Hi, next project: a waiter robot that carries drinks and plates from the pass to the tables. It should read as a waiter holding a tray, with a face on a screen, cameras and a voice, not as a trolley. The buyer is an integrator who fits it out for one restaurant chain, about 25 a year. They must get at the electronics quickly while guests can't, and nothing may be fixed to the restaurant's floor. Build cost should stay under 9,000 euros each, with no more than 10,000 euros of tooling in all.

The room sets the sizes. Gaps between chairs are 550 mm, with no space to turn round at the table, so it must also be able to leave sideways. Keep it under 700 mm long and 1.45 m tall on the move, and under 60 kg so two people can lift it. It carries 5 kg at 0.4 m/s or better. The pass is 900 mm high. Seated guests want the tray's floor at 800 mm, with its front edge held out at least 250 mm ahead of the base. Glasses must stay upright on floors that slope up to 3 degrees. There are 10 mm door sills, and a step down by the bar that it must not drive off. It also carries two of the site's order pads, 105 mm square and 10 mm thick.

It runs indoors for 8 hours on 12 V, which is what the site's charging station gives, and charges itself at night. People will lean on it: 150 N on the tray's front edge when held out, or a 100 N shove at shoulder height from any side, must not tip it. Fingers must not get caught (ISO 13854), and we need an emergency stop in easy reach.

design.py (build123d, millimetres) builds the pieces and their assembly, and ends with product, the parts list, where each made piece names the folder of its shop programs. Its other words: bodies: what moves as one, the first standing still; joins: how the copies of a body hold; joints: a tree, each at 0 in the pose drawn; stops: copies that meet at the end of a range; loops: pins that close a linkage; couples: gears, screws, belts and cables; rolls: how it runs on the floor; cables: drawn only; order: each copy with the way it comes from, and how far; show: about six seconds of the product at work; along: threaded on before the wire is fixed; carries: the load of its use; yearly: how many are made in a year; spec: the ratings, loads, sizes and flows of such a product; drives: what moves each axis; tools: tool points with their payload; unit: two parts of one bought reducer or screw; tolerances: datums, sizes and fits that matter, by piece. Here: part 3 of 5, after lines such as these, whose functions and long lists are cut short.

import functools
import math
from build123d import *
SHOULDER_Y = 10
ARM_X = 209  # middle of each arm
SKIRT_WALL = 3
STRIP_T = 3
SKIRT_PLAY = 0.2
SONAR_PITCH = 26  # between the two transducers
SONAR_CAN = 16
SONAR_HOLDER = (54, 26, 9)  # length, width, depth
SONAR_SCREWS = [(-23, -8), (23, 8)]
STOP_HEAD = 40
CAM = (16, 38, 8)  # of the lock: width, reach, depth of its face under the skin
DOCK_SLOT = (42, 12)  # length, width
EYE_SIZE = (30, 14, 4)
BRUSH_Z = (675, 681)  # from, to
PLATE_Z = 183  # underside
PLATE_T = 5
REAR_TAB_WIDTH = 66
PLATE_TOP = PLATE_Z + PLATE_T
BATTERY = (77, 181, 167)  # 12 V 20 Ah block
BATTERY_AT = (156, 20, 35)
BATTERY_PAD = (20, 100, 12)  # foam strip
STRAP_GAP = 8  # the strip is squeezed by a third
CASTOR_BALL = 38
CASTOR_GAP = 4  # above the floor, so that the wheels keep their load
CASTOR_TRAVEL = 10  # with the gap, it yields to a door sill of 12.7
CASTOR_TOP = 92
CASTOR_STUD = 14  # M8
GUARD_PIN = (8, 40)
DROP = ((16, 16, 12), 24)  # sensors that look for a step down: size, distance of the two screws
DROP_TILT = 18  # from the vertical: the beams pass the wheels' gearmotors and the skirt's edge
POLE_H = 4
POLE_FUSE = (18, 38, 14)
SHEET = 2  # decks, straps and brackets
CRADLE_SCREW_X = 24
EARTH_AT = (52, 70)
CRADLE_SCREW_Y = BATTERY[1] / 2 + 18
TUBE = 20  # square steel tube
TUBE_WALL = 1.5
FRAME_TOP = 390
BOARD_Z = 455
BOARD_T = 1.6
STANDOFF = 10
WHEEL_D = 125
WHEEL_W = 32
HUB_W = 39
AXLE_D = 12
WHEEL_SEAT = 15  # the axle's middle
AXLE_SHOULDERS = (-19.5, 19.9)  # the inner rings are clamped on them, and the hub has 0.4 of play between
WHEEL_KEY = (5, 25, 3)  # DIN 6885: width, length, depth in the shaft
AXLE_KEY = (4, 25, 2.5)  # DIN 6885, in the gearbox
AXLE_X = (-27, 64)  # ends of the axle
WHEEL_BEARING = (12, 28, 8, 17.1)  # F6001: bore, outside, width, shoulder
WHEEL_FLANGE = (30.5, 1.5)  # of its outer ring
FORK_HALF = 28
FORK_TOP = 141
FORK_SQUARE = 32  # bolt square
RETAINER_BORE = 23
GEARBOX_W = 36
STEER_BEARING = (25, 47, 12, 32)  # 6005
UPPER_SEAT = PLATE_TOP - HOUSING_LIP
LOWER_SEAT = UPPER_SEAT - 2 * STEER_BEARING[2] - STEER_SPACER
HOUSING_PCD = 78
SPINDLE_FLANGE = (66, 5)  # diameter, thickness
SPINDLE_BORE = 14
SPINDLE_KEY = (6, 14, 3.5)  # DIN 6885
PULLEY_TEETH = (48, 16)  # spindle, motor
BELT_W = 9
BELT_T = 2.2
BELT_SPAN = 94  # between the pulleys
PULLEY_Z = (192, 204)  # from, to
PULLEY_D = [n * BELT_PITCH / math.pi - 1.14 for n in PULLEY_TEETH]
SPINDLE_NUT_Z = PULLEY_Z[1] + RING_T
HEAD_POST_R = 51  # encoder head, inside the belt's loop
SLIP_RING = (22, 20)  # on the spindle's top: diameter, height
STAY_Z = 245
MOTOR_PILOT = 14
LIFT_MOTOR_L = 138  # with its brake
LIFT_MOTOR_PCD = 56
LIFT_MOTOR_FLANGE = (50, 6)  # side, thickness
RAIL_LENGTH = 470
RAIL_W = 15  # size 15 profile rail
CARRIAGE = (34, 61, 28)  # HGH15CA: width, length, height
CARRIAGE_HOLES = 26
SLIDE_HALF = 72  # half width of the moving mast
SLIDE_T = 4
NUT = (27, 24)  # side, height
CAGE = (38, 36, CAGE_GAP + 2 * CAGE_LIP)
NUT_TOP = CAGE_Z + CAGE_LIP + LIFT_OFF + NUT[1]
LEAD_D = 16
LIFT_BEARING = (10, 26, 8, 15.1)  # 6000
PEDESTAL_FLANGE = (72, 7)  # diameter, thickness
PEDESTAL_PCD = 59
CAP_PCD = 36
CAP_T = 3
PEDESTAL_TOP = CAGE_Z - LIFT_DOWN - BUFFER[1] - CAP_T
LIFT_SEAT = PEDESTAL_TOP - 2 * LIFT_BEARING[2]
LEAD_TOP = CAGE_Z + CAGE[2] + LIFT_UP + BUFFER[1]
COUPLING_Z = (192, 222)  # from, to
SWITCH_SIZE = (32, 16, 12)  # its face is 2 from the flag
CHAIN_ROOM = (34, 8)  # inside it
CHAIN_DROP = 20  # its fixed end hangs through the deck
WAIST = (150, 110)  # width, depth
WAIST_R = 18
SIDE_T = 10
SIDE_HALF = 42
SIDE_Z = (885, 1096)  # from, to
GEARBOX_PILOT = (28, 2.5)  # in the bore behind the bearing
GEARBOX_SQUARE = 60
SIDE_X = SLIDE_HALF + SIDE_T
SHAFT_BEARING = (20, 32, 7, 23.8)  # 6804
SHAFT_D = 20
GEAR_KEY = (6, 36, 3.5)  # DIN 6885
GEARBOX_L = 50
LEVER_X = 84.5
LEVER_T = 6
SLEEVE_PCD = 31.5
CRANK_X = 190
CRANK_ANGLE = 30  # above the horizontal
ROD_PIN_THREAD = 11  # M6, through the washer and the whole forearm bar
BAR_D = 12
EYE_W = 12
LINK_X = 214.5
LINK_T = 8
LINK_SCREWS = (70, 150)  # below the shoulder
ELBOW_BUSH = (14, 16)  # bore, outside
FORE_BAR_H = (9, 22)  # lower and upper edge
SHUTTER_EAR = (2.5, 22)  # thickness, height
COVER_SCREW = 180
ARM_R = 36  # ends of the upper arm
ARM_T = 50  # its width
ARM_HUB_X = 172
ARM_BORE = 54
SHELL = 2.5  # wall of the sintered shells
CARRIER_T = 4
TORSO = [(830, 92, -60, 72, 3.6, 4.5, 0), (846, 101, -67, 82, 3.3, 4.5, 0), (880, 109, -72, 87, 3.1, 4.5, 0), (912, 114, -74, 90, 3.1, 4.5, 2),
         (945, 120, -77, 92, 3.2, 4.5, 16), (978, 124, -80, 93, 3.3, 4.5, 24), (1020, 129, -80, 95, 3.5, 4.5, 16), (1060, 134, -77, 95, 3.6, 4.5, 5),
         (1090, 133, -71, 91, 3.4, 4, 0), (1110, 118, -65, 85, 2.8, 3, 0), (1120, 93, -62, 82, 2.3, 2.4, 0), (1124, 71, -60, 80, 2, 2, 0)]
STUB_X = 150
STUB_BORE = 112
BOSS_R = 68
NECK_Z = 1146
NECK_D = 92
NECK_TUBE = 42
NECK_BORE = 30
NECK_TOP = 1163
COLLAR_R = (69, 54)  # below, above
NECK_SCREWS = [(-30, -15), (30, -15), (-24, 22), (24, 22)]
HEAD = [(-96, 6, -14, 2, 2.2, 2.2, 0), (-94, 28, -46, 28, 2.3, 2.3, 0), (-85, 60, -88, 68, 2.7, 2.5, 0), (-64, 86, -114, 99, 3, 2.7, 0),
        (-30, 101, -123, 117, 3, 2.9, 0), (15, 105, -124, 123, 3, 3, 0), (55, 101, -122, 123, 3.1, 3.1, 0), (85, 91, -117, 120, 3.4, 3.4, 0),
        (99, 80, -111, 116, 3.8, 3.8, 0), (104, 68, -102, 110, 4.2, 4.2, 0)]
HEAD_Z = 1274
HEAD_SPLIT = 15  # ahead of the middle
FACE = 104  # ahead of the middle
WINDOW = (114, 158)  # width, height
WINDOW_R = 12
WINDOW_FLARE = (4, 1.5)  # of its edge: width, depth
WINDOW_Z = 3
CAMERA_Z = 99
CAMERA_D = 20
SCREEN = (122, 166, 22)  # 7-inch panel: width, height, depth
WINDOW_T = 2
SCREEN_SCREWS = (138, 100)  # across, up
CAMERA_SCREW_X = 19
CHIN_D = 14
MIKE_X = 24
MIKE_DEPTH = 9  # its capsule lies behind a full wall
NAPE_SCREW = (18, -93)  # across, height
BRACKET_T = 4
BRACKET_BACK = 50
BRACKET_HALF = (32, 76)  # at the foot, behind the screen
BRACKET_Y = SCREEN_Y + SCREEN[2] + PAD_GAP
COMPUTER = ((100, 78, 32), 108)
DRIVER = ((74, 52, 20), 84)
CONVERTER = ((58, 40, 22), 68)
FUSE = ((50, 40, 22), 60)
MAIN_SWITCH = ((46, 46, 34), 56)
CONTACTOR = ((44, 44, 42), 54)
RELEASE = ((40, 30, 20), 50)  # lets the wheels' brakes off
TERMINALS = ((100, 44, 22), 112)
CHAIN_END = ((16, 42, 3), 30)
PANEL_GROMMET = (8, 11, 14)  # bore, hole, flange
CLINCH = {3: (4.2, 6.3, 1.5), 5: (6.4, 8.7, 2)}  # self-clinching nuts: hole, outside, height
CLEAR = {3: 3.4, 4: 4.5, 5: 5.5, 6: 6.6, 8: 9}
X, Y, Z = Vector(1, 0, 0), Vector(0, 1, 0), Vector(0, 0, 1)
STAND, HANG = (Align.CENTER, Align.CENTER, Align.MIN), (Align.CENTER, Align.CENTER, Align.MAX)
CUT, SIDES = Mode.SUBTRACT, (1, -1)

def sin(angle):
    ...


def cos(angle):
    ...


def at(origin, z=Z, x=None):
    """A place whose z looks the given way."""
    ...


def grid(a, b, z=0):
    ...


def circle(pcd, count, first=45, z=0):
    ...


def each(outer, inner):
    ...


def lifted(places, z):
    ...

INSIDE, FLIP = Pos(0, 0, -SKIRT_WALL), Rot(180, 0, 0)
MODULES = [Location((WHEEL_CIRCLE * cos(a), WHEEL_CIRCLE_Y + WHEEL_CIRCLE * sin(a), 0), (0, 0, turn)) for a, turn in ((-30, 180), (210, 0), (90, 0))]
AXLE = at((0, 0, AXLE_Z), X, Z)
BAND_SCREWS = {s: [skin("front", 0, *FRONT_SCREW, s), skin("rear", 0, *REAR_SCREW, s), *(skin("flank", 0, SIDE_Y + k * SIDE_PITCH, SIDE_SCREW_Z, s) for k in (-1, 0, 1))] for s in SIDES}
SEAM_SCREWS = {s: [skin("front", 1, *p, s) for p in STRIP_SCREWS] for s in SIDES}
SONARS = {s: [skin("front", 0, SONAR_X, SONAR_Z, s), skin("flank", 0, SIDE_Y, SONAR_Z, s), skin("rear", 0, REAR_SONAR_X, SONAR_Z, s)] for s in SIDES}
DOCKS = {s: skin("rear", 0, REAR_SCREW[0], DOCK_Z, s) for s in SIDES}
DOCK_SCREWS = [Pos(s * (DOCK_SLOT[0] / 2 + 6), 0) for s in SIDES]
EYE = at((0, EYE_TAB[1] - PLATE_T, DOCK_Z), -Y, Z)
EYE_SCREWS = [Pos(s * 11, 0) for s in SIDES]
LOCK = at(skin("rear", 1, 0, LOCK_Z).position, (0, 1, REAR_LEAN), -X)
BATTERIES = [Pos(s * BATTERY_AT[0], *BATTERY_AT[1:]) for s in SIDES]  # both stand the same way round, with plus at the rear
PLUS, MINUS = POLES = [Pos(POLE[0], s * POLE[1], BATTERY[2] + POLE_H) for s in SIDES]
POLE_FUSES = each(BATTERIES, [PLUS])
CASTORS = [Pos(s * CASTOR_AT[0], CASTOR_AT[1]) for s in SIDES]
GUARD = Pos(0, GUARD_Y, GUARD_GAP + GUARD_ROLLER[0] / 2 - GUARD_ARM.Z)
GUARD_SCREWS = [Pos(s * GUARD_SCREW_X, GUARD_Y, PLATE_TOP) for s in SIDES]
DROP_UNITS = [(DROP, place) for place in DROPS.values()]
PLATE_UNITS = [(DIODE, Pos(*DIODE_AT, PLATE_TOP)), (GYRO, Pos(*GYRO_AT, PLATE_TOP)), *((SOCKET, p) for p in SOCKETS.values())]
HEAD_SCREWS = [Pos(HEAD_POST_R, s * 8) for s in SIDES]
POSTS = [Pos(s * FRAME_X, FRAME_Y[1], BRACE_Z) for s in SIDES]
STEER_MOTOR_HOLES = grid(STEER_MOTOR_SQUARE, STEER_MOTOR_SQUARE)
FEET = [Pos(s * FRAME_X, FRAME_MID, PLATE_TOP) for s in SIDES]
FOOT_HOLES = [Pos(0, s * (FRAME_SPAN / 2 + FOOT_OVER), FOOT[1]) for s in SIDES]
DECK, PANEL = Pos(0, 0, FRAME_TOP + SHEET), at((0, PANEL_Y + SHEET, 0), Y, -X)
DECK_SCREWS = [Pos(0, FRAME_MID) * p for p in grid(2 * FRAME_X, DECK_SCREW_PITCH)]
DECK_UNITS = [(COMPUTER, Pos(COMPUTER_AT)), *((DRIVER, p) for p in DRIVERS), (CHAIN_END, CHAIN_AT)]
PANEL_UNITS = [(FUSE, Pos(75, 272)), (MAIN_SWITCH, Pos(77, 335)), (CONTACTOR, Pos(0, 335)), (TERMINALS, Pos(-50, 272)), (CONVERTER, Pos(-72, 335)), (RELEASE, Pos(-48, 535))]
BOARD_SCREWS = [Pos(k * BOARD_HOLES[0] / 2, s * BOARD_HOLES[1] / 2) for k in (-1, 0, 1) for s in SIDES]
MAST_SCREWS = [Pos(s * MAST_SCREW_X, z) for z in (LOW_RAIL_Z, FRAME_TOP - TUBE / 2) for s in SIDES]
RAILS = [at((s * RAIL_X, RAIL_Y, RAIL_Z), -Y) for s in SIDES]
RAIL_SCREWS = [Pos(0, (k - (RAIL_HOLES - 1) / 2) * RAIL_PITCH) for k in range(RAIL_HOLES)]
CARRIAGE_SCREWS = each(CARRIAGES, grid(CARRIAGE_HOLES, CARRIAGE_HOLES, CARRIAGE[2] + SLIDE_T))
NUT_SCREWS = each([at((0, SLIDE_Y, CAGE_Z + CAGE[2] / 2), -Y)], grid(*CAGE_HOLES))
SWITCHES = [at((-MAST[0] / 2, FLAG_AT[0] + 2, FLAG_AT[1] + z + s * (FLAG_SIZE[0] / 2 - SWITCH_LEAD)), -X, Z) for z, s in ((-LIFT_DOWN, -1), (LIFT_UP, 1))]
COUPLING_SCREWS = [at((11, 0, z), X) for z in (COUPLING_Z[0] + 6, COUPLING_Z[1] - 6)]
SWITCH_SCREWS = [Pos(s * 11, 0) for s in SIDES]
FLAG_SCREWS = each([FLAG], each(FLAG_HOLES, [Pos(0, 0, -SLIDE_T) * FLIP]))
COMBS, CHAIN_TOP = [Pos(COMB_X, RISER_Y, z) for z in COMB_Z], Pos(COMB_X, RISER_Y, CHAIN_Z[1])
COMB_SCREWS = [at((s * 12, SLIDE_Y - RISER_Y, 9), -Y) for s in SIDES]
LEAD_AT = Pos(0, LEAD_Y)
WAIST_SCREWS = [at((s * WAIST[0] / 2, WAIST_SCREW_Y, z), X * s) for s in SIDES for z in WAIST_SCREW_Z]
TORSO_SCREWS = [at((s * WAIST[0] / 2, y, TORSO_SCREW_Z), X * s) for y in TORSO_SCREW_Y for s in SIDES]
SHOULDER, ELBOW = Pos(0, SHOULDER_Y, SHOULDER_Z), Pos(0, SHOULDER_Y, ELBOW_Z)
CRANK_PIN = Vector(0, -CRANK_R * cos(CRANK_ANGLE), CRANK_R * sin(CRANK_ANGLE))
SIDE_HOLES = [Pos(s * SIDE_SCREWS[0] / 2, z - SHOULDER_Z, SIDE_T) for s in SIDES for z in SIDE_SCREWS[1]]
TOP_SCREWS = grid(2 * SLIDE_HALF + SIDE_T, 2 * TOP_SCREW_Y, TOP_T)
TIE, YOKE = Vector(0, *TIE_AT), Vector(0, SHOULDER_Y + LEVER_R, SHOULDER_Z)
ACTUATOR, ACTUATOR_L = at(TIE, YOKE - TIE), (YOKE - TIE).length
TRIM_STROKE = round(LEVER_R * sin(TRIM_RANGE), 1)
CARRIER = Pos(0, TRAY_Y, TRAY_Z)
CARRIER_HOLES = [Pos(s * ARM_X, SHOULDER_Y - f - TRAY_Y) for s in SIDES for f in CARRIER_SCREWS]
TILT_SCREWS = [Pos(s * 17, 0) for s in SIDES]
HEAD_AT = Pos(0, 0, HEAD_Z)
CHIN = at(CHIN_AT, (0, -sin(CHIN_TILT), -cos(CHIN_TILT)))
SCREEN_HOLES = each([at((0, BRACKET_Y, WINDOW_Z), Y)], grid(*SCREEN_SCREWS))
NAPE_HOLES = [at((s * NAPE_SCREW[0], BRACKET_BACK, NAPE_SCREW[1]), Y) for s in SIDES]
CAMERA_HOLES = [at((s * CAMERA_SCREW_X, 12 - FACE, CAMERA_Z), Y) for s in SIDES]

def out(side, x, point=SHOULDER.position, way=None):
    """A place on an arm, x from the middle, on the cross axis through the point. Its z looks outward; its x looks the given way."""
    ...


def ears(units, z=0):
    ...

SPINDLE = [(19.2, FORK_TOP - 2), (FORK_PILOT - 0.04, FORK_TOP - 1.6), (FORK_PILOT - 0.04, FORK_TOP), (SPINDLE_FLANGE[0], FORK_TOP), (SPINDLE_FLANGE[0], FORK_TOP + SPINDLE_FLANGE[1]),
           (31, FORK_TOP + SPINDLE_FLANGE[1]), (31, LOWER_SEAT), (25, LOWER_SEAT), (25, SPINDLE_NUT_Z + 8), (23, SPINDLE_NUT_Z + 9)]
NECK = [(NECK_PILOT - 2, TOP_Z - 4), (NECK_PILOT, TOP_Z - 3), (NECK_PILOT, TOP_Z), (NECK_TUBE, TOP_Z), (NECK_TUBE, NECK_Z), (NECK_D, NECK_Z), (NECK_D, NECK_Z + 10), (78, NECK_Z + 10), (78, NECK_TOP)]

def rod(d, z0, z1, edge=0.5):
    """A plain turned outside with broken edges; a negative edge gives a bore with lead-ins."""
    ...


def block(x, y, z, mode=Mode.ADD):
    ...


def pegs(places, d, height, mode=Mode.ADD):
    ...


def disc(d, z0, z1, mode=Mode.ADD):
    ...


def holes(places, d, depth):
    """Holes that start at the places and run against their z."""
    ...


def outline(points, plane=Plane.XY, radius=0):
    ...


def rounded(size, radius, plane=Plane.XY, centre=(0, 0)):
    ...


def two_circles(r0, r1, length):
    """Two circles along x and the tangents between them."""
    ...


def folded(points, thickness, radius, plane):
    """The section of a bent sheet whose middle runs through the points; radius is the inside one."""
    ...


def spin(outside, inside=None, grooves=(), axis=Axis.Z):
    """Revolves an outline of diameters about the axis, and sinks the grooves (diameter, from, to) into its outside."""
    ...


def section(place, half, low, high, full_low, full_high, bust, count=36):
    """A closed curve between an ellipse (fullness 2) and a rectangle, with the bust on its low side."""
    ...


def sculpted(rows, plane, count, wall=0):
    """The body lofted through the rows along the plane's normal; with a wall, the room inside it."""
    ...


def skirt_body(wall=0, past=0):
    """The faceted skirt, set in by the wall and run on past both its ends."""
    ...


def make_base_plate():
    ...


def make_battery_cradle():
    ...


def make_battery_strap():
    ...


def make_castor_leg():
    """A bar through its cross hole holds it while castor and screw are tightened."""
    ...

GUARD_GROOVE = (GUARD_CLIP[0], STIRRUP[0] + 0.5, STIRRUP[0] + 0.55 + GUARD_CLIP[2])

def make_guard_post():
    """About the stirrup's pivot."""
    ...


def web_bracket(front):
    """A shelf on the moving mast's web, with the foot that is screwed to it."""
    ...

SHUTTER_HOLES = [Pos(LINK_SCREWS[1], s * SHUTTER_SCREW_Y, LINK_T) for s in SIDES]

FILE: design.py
def make_shoulder_boss():
    """The torso's two shells close in its groove."""
    groove, tip = STUB_BORE - 0.6, ARM_HUB_X - 1
    with BuildPart() as boss:
        spin([(STUB_BORE + 10, STUB_X - 6), (STUB_BORE + 10, STUB_X - 3.3), (groove, STUB_X - 3.3), (groove, STUB_X + 0.2), (2 * BOSS_R, STUB_X + 0.2), (2 * BOSS_R - 2, tip - 9), (2 * ARM_R + 12, tip)],
             [(groove - 5, STUB_X - 6), (groove - 5, tip - 9), (2 * ARM_R + 10, tip - 3), (ARM_BORE, tip - 3), (ARM_BORE, tip)])
        fillet([e for e in boss.edges().filter_by(GeomType.CIRCLE) if abs(e.radius - BOSS_R + 1) < 0.01], 7)
    return boss.part

def make_collar():
    low, high = TORSO[-1][0], NECK_Z - 0.2
    with BuildPart() as collar:
        spin([(2 * COLLAR_R[0], low), (2 * COLLAR_R[0] - 10, low + 7), (2 * COLLAR_R[1] + 4, high - 2), (2 * COLLAR_R[1] - 4, high)],
             [(2 * COLLAR_R[0] - 8, low), (2 * COLLAR_R[1] - 6, high - 3), (NECK_TUBE + 0.6, high - 3), (NECK_TUBE + 0.6, high)])
        fillet([e for e in collar.edges().filter_by(GeomType.CIRCLE) if abs(e.radius - COLLAR_R[1] - 2) < 0.01], 6)
        pegs([Pos(*p, low) for p in NECK_SCREWS], 12, high - low - 1)
        holes([Pos(*p, high) for p in NECK_SCREWS], CLEAR[5] + 0.5, high - low)
    return collar.part


def make_neck():
    with BuildPart() as neck:
        spin(NECK, rod(NECK_BORE, NECK[0][1], NECK_TOP, -1))
        holes([Pos(*p, NECK_TOP) for p in NECK_SCREWS], CLEAR[5], NECK_TOP - NECK_Z)
    return neck.part


MIKE = CHIN * Pos(MIKE_X, 0, -MIKE_DEPTH)


@functools.cache
def head_shell():
    face, pane, (flare, deep) = Plane.XZ.offset(FACE), [side + 0.6 for side in SCREEN[:2]], WINDOW_FLARE
    with BuildPart() as room:
        add(sculpted(HEAD, Plane.XZ, 26, SHELL))
        split(bisect_by=face.offset(-SHELL), keep=Keep.BOTTOM)
        extrude(rounded([side + 4 for side in pane], 4, face, (0, WINDOW_Z)), -9, mode=CUT)
        pegs(each(SCREEN_HOLES + CAMERA_HOLES, [Rot(180, 0, 0)]), 8, 40, CUT)
        pegs(NAPE_HOLES, 13, 60, CUT)
        pegs([CHIN * Pos(0, 0, -14)], CHIN_D + 4, 30, CUT)
        pegs([MIKE], 14, MIKE_DEPTH + 3, CUT)
    with BuildPart() as shell:
        add(sculpted(HEAD, Plane.XZ, 26))
        add(room.part, mode=CUT)
        extrude(rounded(WINDOW, WINDOW_R, face.offset(1), (0, WINDOW_Z)), -5, mode=CUT)
        loft([rounded([side + 2 * k * flare for side in WINDOW], WINDOW_R + k * flare, face.offset((k - 1) * deep), (0, WINDOW_Z)) for k in (0, 2)], ruled=True, mode=CUT)
        extrude(rounded(pane, 2, face.offset(-SHELL), (0, WINDOW_Z)), -12, mode=CUT)
        holes([at((0, -FACE - 1, CAMERA_Z), -Y)], CAMERA_D + 0.4, 14)
        holes(SCREEN_HOLES, 2.8, 14)
        holes(CAMERA_HOLES, 2.3, 9)
        pegs([CHIN * Pos(0, 0, -15)], CHIN_D + 0.2, 30, CUT)
        pegs([MIKE], 10, 5, CUT)
        pegs([MIKE], 6, 20, CUT)
        pegs(NAPE_HOLES, CLEAR[4], 60, CUT)
        pegs(each(NAPE_HOLES, [Pos(0, 0, 4)]), 8, 60, CUT)
        holes([Pos(0, SHOULDER_Y, NECK_TOP + 1 - HEAD_Z)], NECK_D + 2, 30)
    return shell.part


def make_face_shell():  # the head is parted behind the face
    with BuildPart() as half:
        add(head_shell())
        split(bisect_by=Plane.XZ.offset(HEAD_SPLIT + 0.1))
    return half.part


def make_rear_head_shell():
    """Its lip slides into the face shell."""
    _, width, low, high, *full = next(row for row in HEAD if row[0] == HEAD_SPLIT)

    def slab(inset, start, end):
        extrude(Face(section(start, width - inset, low + inset, high - inset, *full).transform_shape(Plane.XZ.reverse_transform)), end - start, dir=-Y, mode=CUT if inset > 4 else Mode.ADD)

    with BuildPart() as lip:
        slab(1.5, HEAD_SPLIT - 4, HEAD_SPLIT - 0.1)
        slab(SHELL + 0.5, HEAD_SPLIT - 2, HEAD_SPLIT + 5)
        slab(SHELL + 2.3, HEAD_SPLIT - 5, HEAD_SPLIT + 6)
        block((-NECK_D / 2 - 2, NECK_D / 2 + 2), (-FACE, FACE), (low - 1, low / 2), CUT)
    with BuildPart() as half:
        add(head_shell())
        split(bisect_by=Plane.XZ.offset(HEAD_SPLIT - 0.1), keep=Keep.BOTTOM)
        add(lip.part)
        block((-NECK_D / 2 - 1, NECK_D / 2 + 1), (-FACE, SHOULDER_Y), (low - 2, NECK_TOP + 1 - HEAD_Z), CUT)
    return half.part


def make_head_bracket():
    """It stands on the neck, holds the screen into the face shell, and takes the rear shell's screws."""
    foot, top = NECK_TOP - HEAD_Z + BRACKET_T / 2, WINDOW_Z + SCREEN_SCREWS[1] / 2 + 10
    wide = WINDOW_Z - SCREEN_SCREWS[1] / 2 - 10
    with BuildPart() as bracket:
        path = [(BRACKET_Y + BRACKET_T / 2, top), (BRACKET_Y + BRACKET_T / 2, foot), (BRACKET_BACK - BRACKET_T / 2, foot), (BRACKET_BACK - BRACKET_T / 2, NAPE_SCREW[1] + 10)]
        extrude(folded(path, BRACKET_T, BRACKET_T * 1.25, Plane.YZ), BRACKET_HALF[0] + 6, both=True)
        extrude(rounded((2 * BRACKET_HALF[1], top - wide), 6, Plane.XZ.offset(-BRACKET_Y), (0, (top + wide) / 2)), BRACKET_T, dir=Y)
        extrude(rounded((100, 80), 10, Plane.XZ.offset(-BRACKET_Y), (0, WINDOW_Z)), BRACKET_T, dir=Y, mode=CUT)
        block((-13, 13), (BRACKET_Y, BRACKET_Y + 24), (foot - BRACKET_T, foot + 33), CUT)
        pegs(SCREEN_HOLES, CLEAR[4], BRACKET_T, CUT)
        holes(NAPE_HOLES, 4, BRACKET_T)
        holes([Pos(0, SHOULDER_Y, foot + BRACKET_T / 2)], NECK_BORE + 2, BRACKET_T)
        holes([Pos(x, SHOULDER_Y + y, foot + BRACKET_T / 2) for x, y in NECK_SCREWS], CLEAR[5], BRACKET_T)
    return bracket.part


def make_screen_window():
    with BuildPart() as window:
        extrude(rounded(SCREEN[:2], 2), WINDOW_T)
    return window.part


# ---- Bought parts
@functools.cache
def screw(standard, d, length):
    with BuildPart() as part:
        tip = [(0.77 * d, -length), (d, 0.12 * d - length)]
        if standard == "ISO4762":
            head, top = {3: 5.5, 4: 7, 5: 8.5, 6: 10, 8: 13}[d], d
            spin([*tip, (d, 0), (head, 0), (head, 0.9 * d), (head - 0.2 * d, d)])
        elif standard == "ISO10642":
            top = 0
            spin([*tip, (d, -0.62 * d), (2.24 * d, 0)])
        else:
            head, top = ({3: 5.7, 4: 7.6, 5: 9.5, 6: 10.5}[d], 0.55 * d) if standard == "ISO7380" else (1.9 * d, 0.83 * d)
            tip = tip if standard == "ISO7380" else [(0.2 * d, -length), (d, 0.8 * d - length)]
            with BuildSketch(Plane.XZ):
                with BuildLine():
                    Polyline((0.4 * d, top), (0, top), (0, -length), *((size / 2, z) for size, z in tip), (d / 2, 0), (head / 2, 0), (head / 2, 0.15 * top))
                    SagittaArc((head / 2, 0.15 * top), (0.4 * d, top), -0.07 * d)
                make_face()
            revolve(axis=Axis.Z)
        with BuildSketch(Plane.XY.offset(top)):
            RegularPolygon(0.4 * d if standard == "ISO4762" else 0.32 * d, 6, major_radius=False)
        extrude(amount=-0.4 * d, mode=CUT)
    return part.part


@functools.cache
def ring(bore, outside, height):
    with BuildPart() as part:
        disc(outside, 0, height)
        if bore:
            disc(bore, 0, height, CUT)
    return part.part


def inner_ring(bearing):
    return ring(bearing[0], bearing[3], bearing[2])


def outer_ring(bearing):
    return ring(bearing[3] + 0.1, bearing[1], bearing[2])


def make_wheel_bearing_outer():
    with BuildPart() as outer:
        add(outer_ring(WHEEL_BEARING))
        add(Pos(0, 0, WHEEL_BEARING[2] - WHEEL_FLANGE[1]) * ring(WHEEL_BEARING[3] + 0.1, *WHEEL_FLANGE))
    return outer.part


def hex_nut(d, flats, height):
    with BuildPart() as nut:
        with BuildSketch():
            RegularPolygon(flats / 2, 6, major_radius=False)
            Circle(d / 2, mode=CUT)
        extrude(amount=height)
    return nut.part


def clinch_nut(d):
    hole, outside, height = CLINCH[d]
    with BuildPart() as nut:
        spin([(hole, -0.9), (hole, 0), (outside, 0), (outside, height)], [(d, -0.9), (d, height)])
    return nut.part


def slotted_nut(d, outside, height, face):
    with BuildPart() as nut:
        disc(face, 0, 1)
        disc(outside, 1, height)
        disc(d, 0, height, CUT)
        with PolarLocations(outside / 2, 4):
            Box(3, outside / 8, 2 * height, mode=CUT)
    return nut.part


def open_clip(bore, outside, height, mouth):
    with BuildPart() as clip:
        add(ring(bore, outside, height))
        block((0, outside), (-mouth / 2, mouth / 2), (0, height), CUT)
    return clip.part


def key(size, d):
    """A DIN 6885 key in its seat on a shaft of that diameter along z."""
    with BuildPart() as part:
        with BuildSketch(Plane(at((d / 2 - size[2], 0, 0), X, Z))):
            SlotOverall(size[1], size[0])
        extrude(amount=size[0])
    return part.part


def keyed_bore(d, size, z):
    disc(d + 0.02, *z, CUT)
    block((0, d / 2 + size[0] - size[2] + 0.3), (-size[0] / 2, size[0] / 2), z, CUT)


def make_wheel():
    with BuildPart() as wheel:
        disc(WHEEL_D, -WHEEL_W / 2, WHEEL_W / 2)
        fillet(wheel.edges().filter_by(GeomType.CIRCLE), 7)
        holes([at((0, 0, s * WHEEL_W / 2), Z * s) for s in SIDES], WHEEL_D - 32, 11)
        holes(circle(62, 6, 0, WHEEL_W), 18, 2 * WHEEL_W)
        spin([(16.5, -HUB_W / 2), (30, 2 - HUB_W / 2), (30, HUB_W / 2 - 2), (16.5, HUB_W / 2)])
        keyed_bore(WHEEL_SEAT, WHEEL_KEY, (-HUB_W, HUB_W))
    return wheel.part


def make_drive_gearmotor():
    """About the axle: x is up, z runs out through the gearbox. Brake and encoder sit on the motor's end."""
    can = at((30, -22, FORK_HALF + 19), X)
    with BuildPart() as case:
        extrude(rounded((56, 58), 9, Plane.XY.offset(FORK_HALF), (2, -5)), GEARBOX_W)
        chamfer(case.faces().sort_by(Axis.Z)[-1].edges(), 4)
        pegs([can * Pos(0, 0, -4)], 33, 4)
        for d, length in ((36, 53), (33, 70), (30, 78)):
            pegs([can], d, length)
        block((68, 78), (-8, 4), (FORK_HALF + 13, FORK_HALF + 27))
        disc(20.2, 0, 100, CUT)
        disc(RETAINER_BORE, FORK_HALF, FORK_HALF + 1.5, CUT)
        holes(grid(FORK_SQUARE, FORK_SQUARE, FORK_HALF + GEARBOX_W), CLEAR[4], GEARBOX_W)
    return case.part


def make_drive_output():
    with BuildPart() as output:
        disc(17, AXLE_SHOULDERS[1] + WHEEL_BEARING[2], AXLE_X[1])
        disc(20, FORK_HALF + 1, AXLE_X[1] + 0.5)
        keyed_bore(AXLE_D, AXLE_KEY, (0, 100))
    return output.part


def planetary_gearmotor(d, length):
    """Its face is z = 0; gearbox, motor, and encoder or brake hang below."""
    disc(d, -0.4 * length, 0)
    disc(d - 2, 14 - length, 0)
    disc(d - 6, -length, 0)
    disc(MOTOR_PILOT, 0, 2)
    block((-6, 6), (-4, 4), (-length - 5, -length))
    disc(8.1, -10, 2, CUT)


def make_steering_gearmotor():
    with BuildPart() as case:
        extrude(rounded((36, 36), 4), -8)
        planetary_gearmotor(36, 96)
        holes(STEER_MOTOR_HOLES, 3, 8)
    return case.part


def make_lift_gearmotor():
    with BuildPart() as case:
        extrude(Rot(0, 0, 45) * rounded([LIFT_MOTOR_FLANGE[0]] * 2, 5), -LIFT_MOTOR_FLANGE[1])
        planetary_gearmotor(44, LIFT_MOTOR_L)
        holes(circle(LIFT_MOTOR_PCD, 4, 0), CLEAR[4], LIFT_MOTOR_FLANGE[1])
    return case.part


def motor_shaft(length):
    with BuildPart() as shaft:
        disc(8, -9.9, length)
        block((3, 5), (-4, 4), (8, length), CUT)
    return shaft.part


def pulley_rim(k):
    low, high = PULLEY_Z
    disc(PULLEY_D[k], low, high)
    holes(circle(PULLEY_D[k] - 1.2, PULLEY_TEETH[k], 0, high), 3, high - low)
    for z in (low, high - 1):
        disc(PULLEY_D[k] + 5, z, z + 1)


def make_spindle_pulley():
    with BuildPart() as pulley:
        pulley_rim(0)
        disc(STEER_BEARING[3] - 0.5, UPPER_SEAT, PULLEY_Z[0])
        disc(38, UPPER_SEAT + 1, PULLEY_Z[0])
        keyed_bore(STEER_BEARING[0], SPINDLE_KEY, (UPPER_SEAT, PULLEY_Z[1]))
    return pulley.part


SET_SCREW = at((9, 0, PULLEY_Z[1] + 3.5), X)


def make_motor_pulley():
    with BuildPart() as pulley:
        pulley_rim(1)
        disc(18, PULLEY_Z[1], PULLEY_Z[1] + 7)
        disc(8.02, PULLEY_Z[0], PULLEY_Z[1] + 7, CUT)
        holes([SET_SCREW], 4, 9)
    return pulley.part


def make_belt():  # without its teeth
    with BuildPart() as belt:
        extrude(two_circles(PULLEY_D[0] / 2 + BELT_T, PULLEY_D[1] / 2 + BELT_T, BELT_SPAN), BELT_W / 2, both=True)
        extrude(two_circles(PULLEY_D[0] / 2 + 0.02, PULLEY_D[1] / 2 + 0.02, BELT_SPAN), BELT_W / 2, both=True, mode=CUT)
    return belt.part


def make_encoder_head():
    with BuildPart() as head:
        block((HEAD_POST_R - 6, HEAD_POST_R + 6), (-12, 12), (PLATE_TOP, SPINDLE_NUT_Z))
        block((26, HEAD_POST_R), (-7, 7), (PULLEY_Z[1] + 1.5, SPINDLE_NUT_Z))
        holes(lifted(HEAD_SCREWS, SPINDLE_NUT_Z), CLEAR[3], 30)
    return head.part


SLIP_Z = SPINDLE[-1][1]


def make_slip_ring():
    """Its spigot is bonded into the spindle's bore, and it turns with the fork."""
    with BuildPart() as case:
        spin([(SPINDLE_BORE - 1, SLIP_Z - 8), (SPINDLE_BORE - 0.1, SLIP_Z - 7.5), (SPINDLE_BORE - 0.1, SLIP_Z), (SLIP_RING[0], SLIP_Z), (SLIP_RING[0], SLIP_Z + SLIP_RING[1])])
        disc(PANEL_GROMMET[0] + 0.1, SLIP_Z + 4, SLIP_Z + SLIP_RING[1], CUT)
    return case.part


def make_slip_ring_hub():
    with BuildPart() as hub:
        spin(rod(PANEL_GROMMET[0], SLIP_Z + 4, STAY_Z + 5))
    return hub.part


def rail_section(play):
    w = RAIL_W / 2 + play
    half = [(w, -1), (w, 7), (w - 1.5, 8.5), (w - 1.5, 10), (w, 11.5), (w, RAIL_W + play)]
    return outline([(x, max(z, -play)) for x, z in half + [(-x, z) for x, z in half[::-1]]], Plane.XZ)


def make_rail():
    with BuildPart() as rail:
        extrude(rail_section(0), RAIL_LENGTH / 2, both=True)
        holes(each(RAIL_SCREWS, [Pos(0, 0, RAIL_W)]), CLEAR[4], RAIL_W)
        holes(each(RAIL_SCREWS, [Pos(0, 0, RAIL_W)]), 7.5, 5.3)
    return rail.part


def make_carriage():
    width, length, height = CARRIAGE
    with BuildPart() as carriage:
        block((-width / 2, width / 2), (-20, 20), (4.3, height))
        block((0.5 - width / 2, width / 2 - 0.5), (-length / 2, length / 2), (4.3, height - 1))
        extrude(rail_section(0.02), length, both=True, mode=CUT)
        holes(grid(CARRIAGE_HOLES, CARRIAGE_HOLES, height), 4, 6)
    return carriage.part


def make_lead_screw():
    with BuildPart() as lead:
        spin([(8, COUPLING_Z[1] - 13), (8, COUPLING_Z[1] + 2), (10, COUPLING_Z[1] + 2), (10, PEDESTAL_TOP), (14.5, PEDESTAL_TOP), (14.5, PEDESTAL_TOP + 4), (LEAD_D, PEDESTAL_TOP + 4), (LEAD_D, LEAD_TOP)])
        holes([Pos(0, 0, LEAD_TOP)], 5, 14)
        block((3, 5), (-4, 4), COUPLING_Z, CUT)
    return lead.part


def make_lead_nut():
    with BuildPart() as nut:
        block((-NUT[0] / 2, NUT[0] / 2), (-NUT[0] / 2, NUT[0] / 2), (NUT_TOP - NUT[1], NUT_TOP))
        disc(LEAD_D + 0.1, NUT_TOP - NUT[1], NUT_TOP, CUT)
    return nut.part


def make_coupling():
    low, high = COUPLING_Z
    with BuildPart() as coupling:
        disc(25, low, high)
        disc(8.02, low, high, CUT)
        holes(lifted(COUPLING_SCREWS, 2), 4, 13)
        for z in (low + 10, high - 11):
            revolve(outline([(8, z), (13, z), (13, z + 1), (8, z + 1)], Plane.XZ), Axis.Z, mode=CUT)
    return coupling.part


def eared(unit, hole=CLEAR[3]):
    (length, width, height), span = unit
    extrude(rounded((span + 10, min(width, 20)), 3), 2)
    extrude(rounded((length, width), 3), height)
    holes([Pos(s * span / 2, 0, 2) for s in SIDES], hole, 2)


def fins(unit, count):
    length, width, height = unit[0]
    with Locations((0, 0, height)):
        with GridLocations((length - 16) / (count - 1), 1, count, 1):
            Box(3, width, 5, align=HANG, mode=CUT)


def make_computer():
    with BuildPart() as computer:
        eared(COMPUTER)
        fins(COMPUTER, 12)
    return computer.part


def boxed(unit):
    with BuildPart() as part:
        eared(unit)
    return part.part


def make_fixed_chain_end():
    with BuildPart() as end:
        eared(CHAIN_END)
        extrude(rounded(CHAIN_END[0][:2], 3), -CHAIN_DROP)
        extrude(rounded(CHAIN_ROOM[::-1], 1), CHAIN_DROP, both=True, mode=CUT)
    return end.part


def make_moving_chain_end():
    with BuildPart() as end:
        web_bracket(CHAIN_END[0][0] / 2)
        extrude(rounded(CHAIN_ROOM, 1), 5, both=True, mode=CUT)
    return end.part


def make_tube_insert():
    with BuildPart() as insert:
        extrude(rounded([TUBE - 2 * TUBE_WALL] * 2, 1), -20)
        disc(6, -20, 0, CUT)
    return insert.part


def make_motor_driver():
    length, width, height = DRIVER[0]
    with BuildPart() as driver:
        eared(DRIVER)
        block((-length / 2, length / 2), (12 - width / 2, 14 - width / 2), (8, height), CUT)
        block((-length / 2, length / 2), (width / 2 - 12, width / 2), (12, height), CUT)
        fins(((length, width - 28, height), 0), 9)
    return driver.part


def make_converter():
    with BuildPart() as converter:
        eared(CONVERTER)
        fins(CONVERTER, 7)
    return converter.part


# Fuse holder: common, main, dock, brake release. Brake release: supply, coil, brakes. Fuse block: four drivers, two logic ways, the feed of each bus, and the negative bus
STUDS = {FUSE: [(16, 0), (-16, 10), (-16, -10), (2, 14)], MAIN_SWITCH: [(17, -17), (-17, -17)], CONTACTOR: [(12, -12), (-12, -12)], RELEASE: [(13, -10), (0, -10), (-13, -10)],
         TERMINALS: [*((14 * k, 15) for k in (-3, -2, -1, 0, 2, 3)), (-21, -3), (35, -3), *((14 * k, -15) for k in range(-3, 4))]}


def studded(unit):
    with BuildPart() as part:
        eared(unit)
        pegs([Pos(*p, unit[0][2]) for p in STUDS[unit]], 6, 6)
        if unit is TERMINALS:
            for x, _ in STUDS[unit][:6]:
                block((x - 5.5, x + 5.5), (4, 8), (unit[0][2], unit[0][2] + 5))
        if unit is MAIN_SWITCH:
            disc(26, unit[0][2], unit[0][2] + 6)
            block((-17, 17), (-3, 3), (unit[0][2], unit[0][2] + 20))
        if unit is RELEASE:
            block((-17, 17), (-2, 13), (unit[0][2], unit[0][2] + 14))
            block((-17, 14), (0, 11), (unit[0][2], unit[0][2] + 14), CUT)
            pegs([at((0, 5.5, unit[0][2] - 1), (-sin(15), 0, cos(15)), Y)], 4, 14)
    return part.part


def make_battery():
    with BuildPart() as battery:
        extrude(rounded(BATTERY[:2], 3), BATTERY[2])
        pegs(lifted(POLES, -POLE_H), 12, POLE_H)
        holes(POLES, 5, 9)
    return battery.part


def make_pole_fuse():
    width, length, height = POLE_FUSE
    with BuildPart() as fuse:
        extrude(rounded((width, length), 3, centre=(0, 10 - length / 2)), height)
        holes([Pos(0, 0, height)], CLEAR[5], height)
        holes([Pos(0, 0, height)], 11, 4)
    return fuse.part


CUP_Z = CASTOR_GAP + 13


def make_castor():
    """Its spring bears 50 N before it yields, and 65 N at the end of its travel. Both together bear 130 N on a sill, and the rear wheel would lift at 170 N or more."""
    with BuildPart() as case:
        spin([(56, CUP_Z + CASTOR_TRAVEL), (56, CASTOR_TOP - 6), (44, CASTOR_TOP), (8, CASTOR_TOP), (8, CASTOR_TOP + CASTOR_STUD - 1), (6.2, CASTOR_TOP + CASTOR_STUD)])
        disc(46.1, CUP_Z, CUP_Z + 23, CUT)
        disc(50.1, CUP_Z + 23, CUP_Z + 29 + CASTOR_TRAVEL, CUT)
    return case.part


def make_castor_ball():
    """The ball in its cup, which slides in the case."""
    with BuildPart() as ball:
        spin([(40, CUP_Z), (46, CUP_Z + 3), (46, CUP_Z + 23), (50, CUP_Z + 23), (50, CUP_Z + 29)])
        with Locations((0, 0, CASTOR_GAP + CASTOR_BALL / 2)):
            Sphere(CASTOR_BALL / 2)
    return ball.part


def make_guard_pin():
    d, length = GUARD_PIN
    with BuildPart() as pin:
        spin([(11, -2.5), (12, -2), (12, 0), (d - 0.05, 0), (d - 0.05, length - 0.5), (d - 1, length)], grooves=[GUARD_GROOVE])
    return pin.part


def make_drop_sensor():
    with BuildPart() as sensor:
        eared(DROP)
        pegs([Pos(0, 0, DROP[0][2] - 2) * Rot(-DROP_TILT, 0, 0)], 10, 12)
    return sensor.part


def make_limit_switch():
    with BuildPart() as switch:
        add(small_sensor(SWITCH_SIZE, SWITCH_SCREWS))
        holes(lifted(SWITCH_SCREWS, SWITCH_SIZE[2]), 6, 4)
    return switch.part


def small_sensor(size, places):
    with BuildPart() as sensor:
        extrude(rounded(size[:2], 2), size[2])
        holes(each(places, [Pos(0, 0, size[2])]), CLEAR[3], size[2])
    return sensor.part


def make_shoulder_gearmotor():
    """On the side plate's inner face: x is rearward, y is up, z runs along the shaft."""
    worm = at((-46, 30, GEARBOX_L / 2), -Y)
    with BuildPart() as case:
        extrude(rounded((2 * SIDE_HALF - 4, 2 * SIDE_HALF - 4), 10), GEARBOX_L)
        pegs([worm], 32, 75)
        pegs([worm * Pos(0, 0, 70)], 40, 40)
        pegs([worm * Pos(0, 0, 110)], 37, 56)
        disc(52, GEARBOX_L, GEARBOX_L + 12)
        spin(rod(GEARBOX_PILOT[0] - 0.02, -GEARBOX_PILOT[1], 1))
        disc(SHAFT_D + 1, -GEARBOX_L, GEARBOX_L, CUT)
        disc(30.2, 2.5, 2 * GEARBOX_L, CUT)
        pegs(grid(GEARBOX_SQUARE, GEARBOX_SQUARE), 5, 12, CUT)
    return case.part


HUB_SCREW = at((0, SHAFT_D / 2 + 6, GEARBOX_L / 2 + 17), Y)


def make_shoulder_output():
    with BuildPart() as output:
        disc(30, -GEARBOX_L / 2 + 3, GEARBOX_L / 2 + 22)
        holes([HUB_SCREW], 4, 8)
        keyed_bore(SHAFT_D, GEAR_KEY, (-GEARBOX_L, GEARBOX_L))
    return output.part


def make_actuator():
    with BuildPart() as case:
        pegs([at((-EYE_W / 2, 0, 0), X)], 20, EYE_W)
        block((-EYE_W / 2, EYE_W / 2), (-8, 8), (0, 16))
        extrude(rounded((52, 26), 8, Plane.XY.offset(14), (13, 0)), 22)
        disc(22, 30, 104)
        pegs([Pos(26, 0, 30)], 24, 52)
        pegs([at((-EYE_W / 2, 0, 0), X)], BAR_D, EYE_W, CUT)
        disc(16.1, 70 - TRIM_STROKE, 80 + TRIM_STROKE, CUT)
        disc(10.1, 70, 104, CUT)
    return case.part


def make_actuator_rod():
    with BuildPart() as part:
        disc(16, 70, 80)
        disc(10, 70, ACTUATOR_L - 7)
        pegs([at((-EYE_W / 2, 0, ACTUATOR_L), X)], 20, EYE_W)
        pegs([at((-EYE_W / 2, 0, ACTUATOR_L), X)], BAR_D, EYE_W, CUT)
    return part.part


def make_shoulder_screw():
    """z = 0 is the shoulder that it is tightened on."""
    with BuildPart() as part:
        spin([(5, -ROD_PIN_THREAD), (6, 0.5 - ROD_PIN_THREAD), (6, 0), (7.96, 0), (7.96, 8), (13, 8), (13, 13), (12, 13.5)])
        with BuildSketch(Plane.XY.offset(13.5)):
            RegularPolygon(2, 6, major_radius=False)
        extrude(amount=-3, mode=CUT)
    return part.part


def make_sonar():
    depth = SONAR_HOLDER[2]
    with BuildPart() as sonar:
        block((-25.5, 25.5), (-10.5, 10.5), (-depth - 1.6, -depth))
        pegs([Pos(s * SONAR_PITCH / 2, 0, -depth) for s in SIDES], SONAR_CAN, depth + SKIRT_WALL - 0.5)
        holes([Pos(s * SONAR_PITCH / 2, 0, SKIRT_WALL) for s in SIDES], SONAR_CAN - 2, 2)
        block((-6, 6), (1, 7), (-depth - 7, -depth))
        holes([Pos(*p, -depth) for p in SONAR_SCREWS], 2.4, 2)
    return sonar.part


def make_loudspeaker():
    with BuildPart() as speaker:
        spin([(20, -14), (20, -8), (34, -3), (36, -3), (36, 0)], [(0, -14), (0, -4), (30, 0)])
    return speaker.part


def make_dock_contact():
    with BuildPart() as contact:
        with BuildSketch():
            SlotOverall(DOCK_SLOT[0] - 0.6, DOCK_SLOT[1] - 0.6)
        extrude(amount=-PLATE_T)
        extrude(rounded((REAR_TAB_WIDTH - 4, 16), 3, Plane.XY.offset(-PLATE_T)), -3)
        block((-14, 14), (-6, 6), (-PLATE_T - 12, -PLATE_T))
        holes(DOCK_SCREWS, CLEAR[3], 12)
    return contact.part


def make_stop_button():
    with BuildPart() as button:
        spin([(22, -16), (22, 0.05), (29, 0.05), (29, 8), (20, 9), (20, 15), (STOP_HEAD, 16), (STOP_HEAD, 27)])
        fillet(button.edges().sort_by(Axis.Z)[-1], 7)
    return button.part


def make_stop_contacts():
    with BuildPart() as contacts:
        disc(30, -12, -SKIRT_WALL - STRIP_T)
        block((-15, 15), (-15, 15), (-42, -12))
        disc(22, -18, 0, CUT)
    return contacts.part


def make_hatch_lock():
    with BuildPart() as lock:
        disc(19, -17.5, 0.2)
        block((-8, 8), (-10, 10), (-18, 0.2), Mode.INTERSECT)
        spin([(23, 0.2), (23, 2.5), (19, 4.5)])
        disc(12.1, -18, 5, CUT)
        disc(14.1, 3, 5, CUT)
    return lock.part


def make_lock_barrel():
    """Drawn with its key in it; its square end turns the cam."""
    with BuildPart() as lock:
        disc(12, -18, 4.5)
        disc(14, 3.05, 4.5)
        block((-3.5, 3.5), (-3.5, 3.5), (-19.8, -18))
        block((-1, 1), (-4, 4), (4, 10))
        pegs([at((-1, 0, 18), X)], 20, 2)
        pegs([at((-1, 0, 22), X)], 5, 2, CUT)
        holes([at((0, 0, -19.8), -Z)], 5, 11)
    return lock.part


def make_hatch_cam():
    with BuildPart() as cam:
        extrude(folded([(-9, -19), (17, -19), (22, -CAM[2] - 1), (CAM[1], -CAM[2] - 1)], 2, 1, Plane.YZ), CAM[0] / 2, both=True)
        block((-3.55, 3.55), (-3.55, 3.55), (-20, -18), CUT)
    return cam.part


def strip(size):
    with BuildPart() as part:
        Box(*size, align=HANG)
    return part.part


def brush_strip(side):
    """As it lies behind the skirt's top edge, with its bristles on the column."""
    with BuildPart() as brush:
        add(skirt_body(SKIRT_WALL, 5))
        block((side, side * WAIST[0]), (-WAIST[1], WAIST[1]), BRUSH_Z, Mode.INTERSECT)
        extrude(rounded([size + 0.4 for size in WAIST], WAIST_R + 0.2), BRUSH_Z[1] + 1, mode=CUT)
    return brush.part


def make_screen():
    with BuildPart() as screen:
        extrude(rounded(SCREEN[:2], 2), -8)
        extrude(rounded((110, 118), 4), -SCREEN[2])
    return screen.part


def make_forehead_camera():
    with BuildPart() as camera:
        disc(CAMERA_D, -12, 0)
        holes([Pos(0, 0, 0)], 10, 1)
        extrude(rounded((2 * CAMERA_SCREW_X + 8, CAMERA_D - 2), 3, Plane.XY.offset(-12)), -1.6)
        block((-6, 6), (-7, -1), (-19, -12))
        holes([Pos(s * CAMERA_SCREW_X, 0, -12) for s in SIDES], CLEAR[3], 2)
    return camera.part


def make_elbow_bush():
    with BuildPart() as bush:
        disc(ELBOW_BUSH[1], 0, LINK_T)
        disc(22, LINK_T, LINK_T + 1)
        disc(ELBOW_BUSH[0], 0, 2 * LINK_T, CUT)
    return bush.part


def dowel(d, length):
    with BuildPart() as pin:
        spin(rod(d, 0, length, 0.1 * d))
    return pin.part


def grommet(bore, hole, flange, sheet=SHEET):
    with BuildPart() as part:
        spin([(flange, -sheet - 1.5), (flange, -sheet), (hole, -sheet), (hole, 0), (flange, 0), (flange, 1.5)], rod(bore, -sheet - 1.5, 1.5, -0.5))
    return part.part


def set_screw(length):
    with BuildPart() as part:
        spin([(3.1, -length), (4, 0.5 - length), (4, 0)])
        holes([Pos(0, 0, 0)], 2.2, 2)
    return part.part


# ---- Screws: standard, size, length and places. Machine screws, set screws and thin nuts get medium thread lock, except where they touch ABS
AXLE_ENDS = [AXLE * at((0, 0, AXLE_SHOULDERS[0] - WHEEL_BEARING[2]), -Z), AXLE * Pos(0, 0, AXLE_X[1] + 0.5)]
RETAINER = AXLE * at((0, 0, -FORK_HALF), -Z)
STEER_MOTOR, LIFT_MOTOR = Pos(BELT_SPAN, 0, PLATE_Z), LEAD_AT * Pos(0, 0, PLATE_Z)
CONTROLLER = PANEL * Pos(0, BOARD_Z, STANDOFF - SHEET)
LEVERS = [at(SHOULDER.position + X * s * (LEVER_X + LEVER_T), -X * s, Y) for s in SIDES]
CRANKS = [out(s, CRANK_X, way=CRANK_PIN) for s in SIDES]
LINKS = [out(s, LINK_X, way=-Z) for s in SIDES]
WRISTS = [ELBOW * Pos(s * ARM_X, 0, 0) for s in SIDES]
SHAFT_AT = at(SHOULDER.position, X, -Z)

TILT, TILT_SIZE = CARRIER * Pos(0, 0, -CARRIER_T) * FLIP, (44, 24, 8.5)
ALL_SONARS = each(SONARS[1] + SONARS[-1], [INSIDE])


SCREWS = {
    "Spindle screw": ("ISO10642", 5, 12, each(MODULES, grid(FORK_SQUARE, FORK_SQUARE, FORK_TOP + SPINDLE_FLANGE[1]))),
    "Retainer screw": ("ISO4762", 4, 10, each(MODULES, each([RETAINER], grid(FORK_SQUARE, FORK_SQUARE, SHEET)))),
    "Gearbox screw": ("ISO4762", 4, 45, each(MODULES, each([AXLE], grid(FORK_SQUARE, FORK_SQUARE, FORK_HALF + GEARBOX_W)))),
    "Axle screw with thread lock": ("ISO7380", 5, 10, each(MODULES, lifted(AXLE_ENDS, 1.2))),
    "Housing screw": ("ISO7380", 6, 16, each(MODULES, circle(HOUSING_PCD, 4, z=PLATE_TOP))),
    "Steering motor screw": ("ISO4762", 3, 10, each(MODULES, each([STEER_MOTOR], lifted(STEER_MOTOR_HOLES, PLATE_T)))),
    "Encoder head screw": ("ISO4762", 3, 30, each(MODULES, lifted(HEAD_SCREWS, SPINDLE_NUT_Z + SHEET))),
    "Castor screw": ("ISO4762", 8, 20, lifted(CASTORS, PLATE_TOP)),
    "Guard screw": ("ISO4762", 6, 16, GUARD_SCREWS),
    "Drop sensor screw": ("ISO4762", 3, 6, ears(DROP_UNITS, 2)),
    "Plate unit screw": ("ISO4762", 3, 6, ears(PLATE_UNITS, 2)),
    "Brace screw": ("ISO7380", 6, 16, lifted(POSTS, SHEET)),
    "Cradle screw": ("ISO7380", 5, 8, each(each(BATTERIES, grid(2 * CRADLE_SCREW_X, 2 * CRADLE_SCREW_Y, PLATE_Z - SHEET - BATTERY_AT[2])), [FLIP])),
    "Strap screw": ("ISO7380", 5, 8, each(BATTERIES, [Pos(0, s * CRADLE_SCREW_Y, PLATE_TOP + SHEET - BATTERY_AT[2]) for s in SIDES])),
    "Pole screw": ("ISO7380", 5, 16, lifted(POLE_FUSES, POLE_FUSE[2] - 4)),
    "Minus screw": ("ISO7380", 5, 8, each(BATTERIES, [MINUS])),
    "Earth screw": ("ISO7380", 5, 8, [Pos(*EARTH_AT, PLATE_TOP + 1.2)]),
    "Comb screw": ("ISO4762", 3, 6, lifted(each([CHAIN_TOP, *COMBS], COMB_SCREWS), 3)),
    "Foot screw": ("ISO4762", 5, 10, lifted(each(FEET, FOOT_HOLES), 1)),
    "Mast screw": ("ISO4762", 5, 30, each([PANEL], MAST_SCREWS)),
    "Deck screw": ("TAPPING", 3.5, 9.5, each([DECK], DECK_SCREWS)),
    "Deck unit screw with thread lock": ("ISO4762", 3, 6, each([DECK], ears(DECK_UNITS, 2))),
    "Panel unit screw with thread lock": ("ISO4762", 3, 6, each([PANEL], ears(PANEL_UNITS, 2))),
    "Board screw": ("ISO7380", 3, 8, each([CONTROLLER], lifted(BOARD_SCREWS, BOARD_T))),
    "Dock screw": ("ISO4762", 3, 6, each(each(DOCKS.values(), [INSIDE * Pos(0, 0, -PLATE_T - 3) * FLIP]), DOCK_SCREWS)),
    "Dock sensor screw": ("ISO7380", 3, 8, lifted(each([EYE], EYE_SCREWS), EYE_SIZE[2])),
    "Rail screw": ("ISO4762", 4, 16, lifted(each(RAILS, RAIL_SCREWS), RAIL_W - 5.3)),
    "Carriage screw": ("ISO4762", 4, 8, CARRIAGE_SCREWS),
    "Nut screw": ("ISO4762", 4, 40, lifted(NUT_SCREWS, CAGE[1])),
    "Switch screw": ("ISO4762", 3, 12, lifted(each(SWITCHES, SWITCH_SCREWS), SWITCH_SIZE[2] - 4)),
    "Flag screw": ("ISO10642", 4, 8, FLAG_SCREWS),
    "Lift motor screw": ("ISO4762", 4, 10, each(each([LIFT_MOTOR], circle(LIFT_MOTOR_PCD, 4, 0, -LIFT_MOTOR_FLANGE[1])), [FLIP])),
    "Pedestal screw": ("ISO4762", 5, 12, each([LEAD_AT], circle(PEDESTAL_PCD, 4, z=PLATE_TOP + PEDESTAL_FLANGE[1]))),
    "Bearing cap screw": ("ISO10642", 3, 8, each([LEAD_AT], circle(CAP_PCD, 4, z=PEDESTAL_TOP + CAP_T))),
    "Buffer screw": ("ISO4762", 5, 12, [LEAD_AT * Pos(0, 0, LEAD_TOP + 3)]),
    "Waist screw": ("ISO10642", 3, 8, WAIST_SCREWS),
    "Torso screw": ("ISO4762", 4, 12, lifted(TORSO_SCREWS, 4)),
    "Side plate screw": ("ISO4762", 5, 16, each([out(s, SLIDE_HALF) for s in SIDES], SIDE_HOLES)),
    "Shoulder gearmotor screw": ("ISO4762", 5, 20, each([out(-1, SIDE_X)], grid(GEARBOX_SQUARE, GEARBOX_SQUARE))),
    "Yoke screw": ("ISO4762", 6, 16, [out(s, LEVER_X + LEVER_T, YOKE) for s in SIDES]),
    "Tie screw": ("ISO4762", 6, 20, [out(s, SIDE_X, TIE) for s in SIDES]),
    "Top plate screw": ("ISO4762", 5, 16, each([Pos(0, SHOULDER_Y, SIDE_Z[1])], TOP_SCREWS)),
    "Lever screw": ("ISO10642", 3, 12, each(LEVERS, circle(SLEEVE_PCD, 6, 0, LEVER_T))),
    "Crank screw": ("ISO10642", 3, 12, each(CRANKS, circle(SLEEVE_PCD, 6, CRANK_ANGLE, LEVER_T))),
    "Link screw": ("TAPPING", 3.5, 19, each(LINKS, [Pos(x, 0, LINK_T) for x in LINK_SCREWS])),
    "Shutter screw": ("ISO4762", 3, 10, each(LINKS, lifted(SHUTTER_HOLES, SHUTTER_EAR[0]))),
    "Arm cap screw": ("ISO7380", 5, 10, [out(s, ARM_X + ARM_T / 2, joint.position) for s in SIDES for joint in (SHOULDER, ELBOW)]),
    "Forearm screw": ("ISO7380", 4, 10, each(WRISTS, [Pos(0, -COVER_SCREW, FORE_BAR_H[1] + 3)])),
    "Carrier screw": ("ISO10642", 4, 25, each([CARRIER], CARRIER_HOLES)),
    "Tilt sensor screw": ("ISO4762", 3, 12, lifted(each([TILT], TILT_SCREWS), TILT_SIZE[2])),
    "Neck screw": ("ISO4762", 5, 70, [Pos(x, SHOULDER_Y + y, NECK_TOP + BRACKET_T) for x, y in NECK_SCREWS]),
    "Screen screw": ("TAPPING", 3.5, 13, lifted(each([HEAD_AT], SCREEN_HOLES), BRACKET_T)),
    "Camera screw": ("TAPPING", 2.9, 9.5, lifted(each([HEAD_AT], CAMERA_HOLES), 1.6)),
    "Nape screw": ("ISO7380", 4, 8, lifted(each([HEAD_AT], NAPE_HOLES), 4)),
    "Skirt screw": ("ISO7380", 5, 10, lifted(BAND_SCREWS[1] + BAND_SCREWS[-1], SKIRT_PLAY)),
    "Seam screw": ("ISO7380", 5, 8, lifted(SEAM_SCREWS[1] + SEAM_SCREWS[-1], SKIRT_PLAY)),
    "Sonar screw": ("TAPPING", 2.2, 6.5, each(ALL_SONARS, [Pos(*p, -SONAR_HOLDER[2] - 1.6) * FLIP for p in SONAR_SCREWS])),
    "Cam screw": ("ISO7380", 5, 8, [LOCK * Pos(0, 0, -20) * FLIP]),
}
# Self-clinching nuts in the thin sheets: size, their sheet, the screws that go into them, and the grip of these
NUTS = {
    "Deck nut": (3, "Deck", "Deck unit screw with thread lock", 2 + SHEET),
    "Panel nut": (3, "Panel", "Panel unit screw with thread lock", 2 + SHEET),
    "Mast nut": (5, "Moving mast", "Side plate screw", SIDE_T + SLIDE_T),
    "Seam nut": (5, "Seam strip", "Seam screw", SKIRT_PLAY + SKIRT_WALL + STRIP_T),
}


def copies(piece, places):
    return [place * piece for place in places]


def in_modules(piece, *places):
    return copies(piece, each(MODULES, places or [Pos()]))


def nuts(name):
    size, _, partner, grip = NUTS[name]
    return copies(clinch_nut(size), each(SCREWS[partner][3], [Pos(0, 0, -grip) * FLIP]))


def screws(name):
    return copies(screw(*SCREWS[name][:3]), SCREWS[name][3])


if __name__ == "__main__":
    wheel_seats = [AXLE * at((0, 0, x), Z * s) for x, s in zip(AXLE_SHOULDERS, SIDES[::-1])]
    steer_seats = [Pos(0, 0, z) for z in (LOWER_SEAT, UPPER_SEAT - STEER_BEARING[2])]
    lift_seats = [LEAD_AT * Pos(0, 0, LIFT_SEAT + k * LIFT_BEARING[2]) for k in (0, 1)]
    shaft_seats = [out(s, SIDE_X - SHAFT_BEARING[2]) for s in SIDES]
    spacer_at, rail_z = Pos(0, 0, LOWER_SEAT + STEER_BEARING[2]), FRAME_TOP - TUBE / 2
    upper_pins, lower_pins = SHOULDER.position + CRANK_PIN, ELBOW.position + CRANK_PIN
    left_arm, right_arm = (SHOULDER * Pos(s * ARM_X, 0, 0) for s in SIDES)
    assembly = Compound(children=[
        Location() * make_base_plate(),  # Base plate-1
        *copies(make_battery_cradle(), BATTERIES),  # Battery cradle
        *copies(make_battery(), BATTERIES),  # Battery
        *copies(make_battery_strap(), BATTERIES),  # Battery strap
        *copies(strip(BATTERY_PAD), lifted(BATTERIES, BATTERY[2] + STRAP_GAP)),  # Battery pad
        *copies(make_pole_fuse(), POLE_FUSES),  # Pole fuse
        *copies(make_castor_leg(), CASTORS),  # Castor leg
        *copies(make_castor(), CASTORS),  # Castor
        *copies(make_castor_ball(), CASTORS),  # Castor ball
        GUARD * make_guard_post(),  # Guard post-1
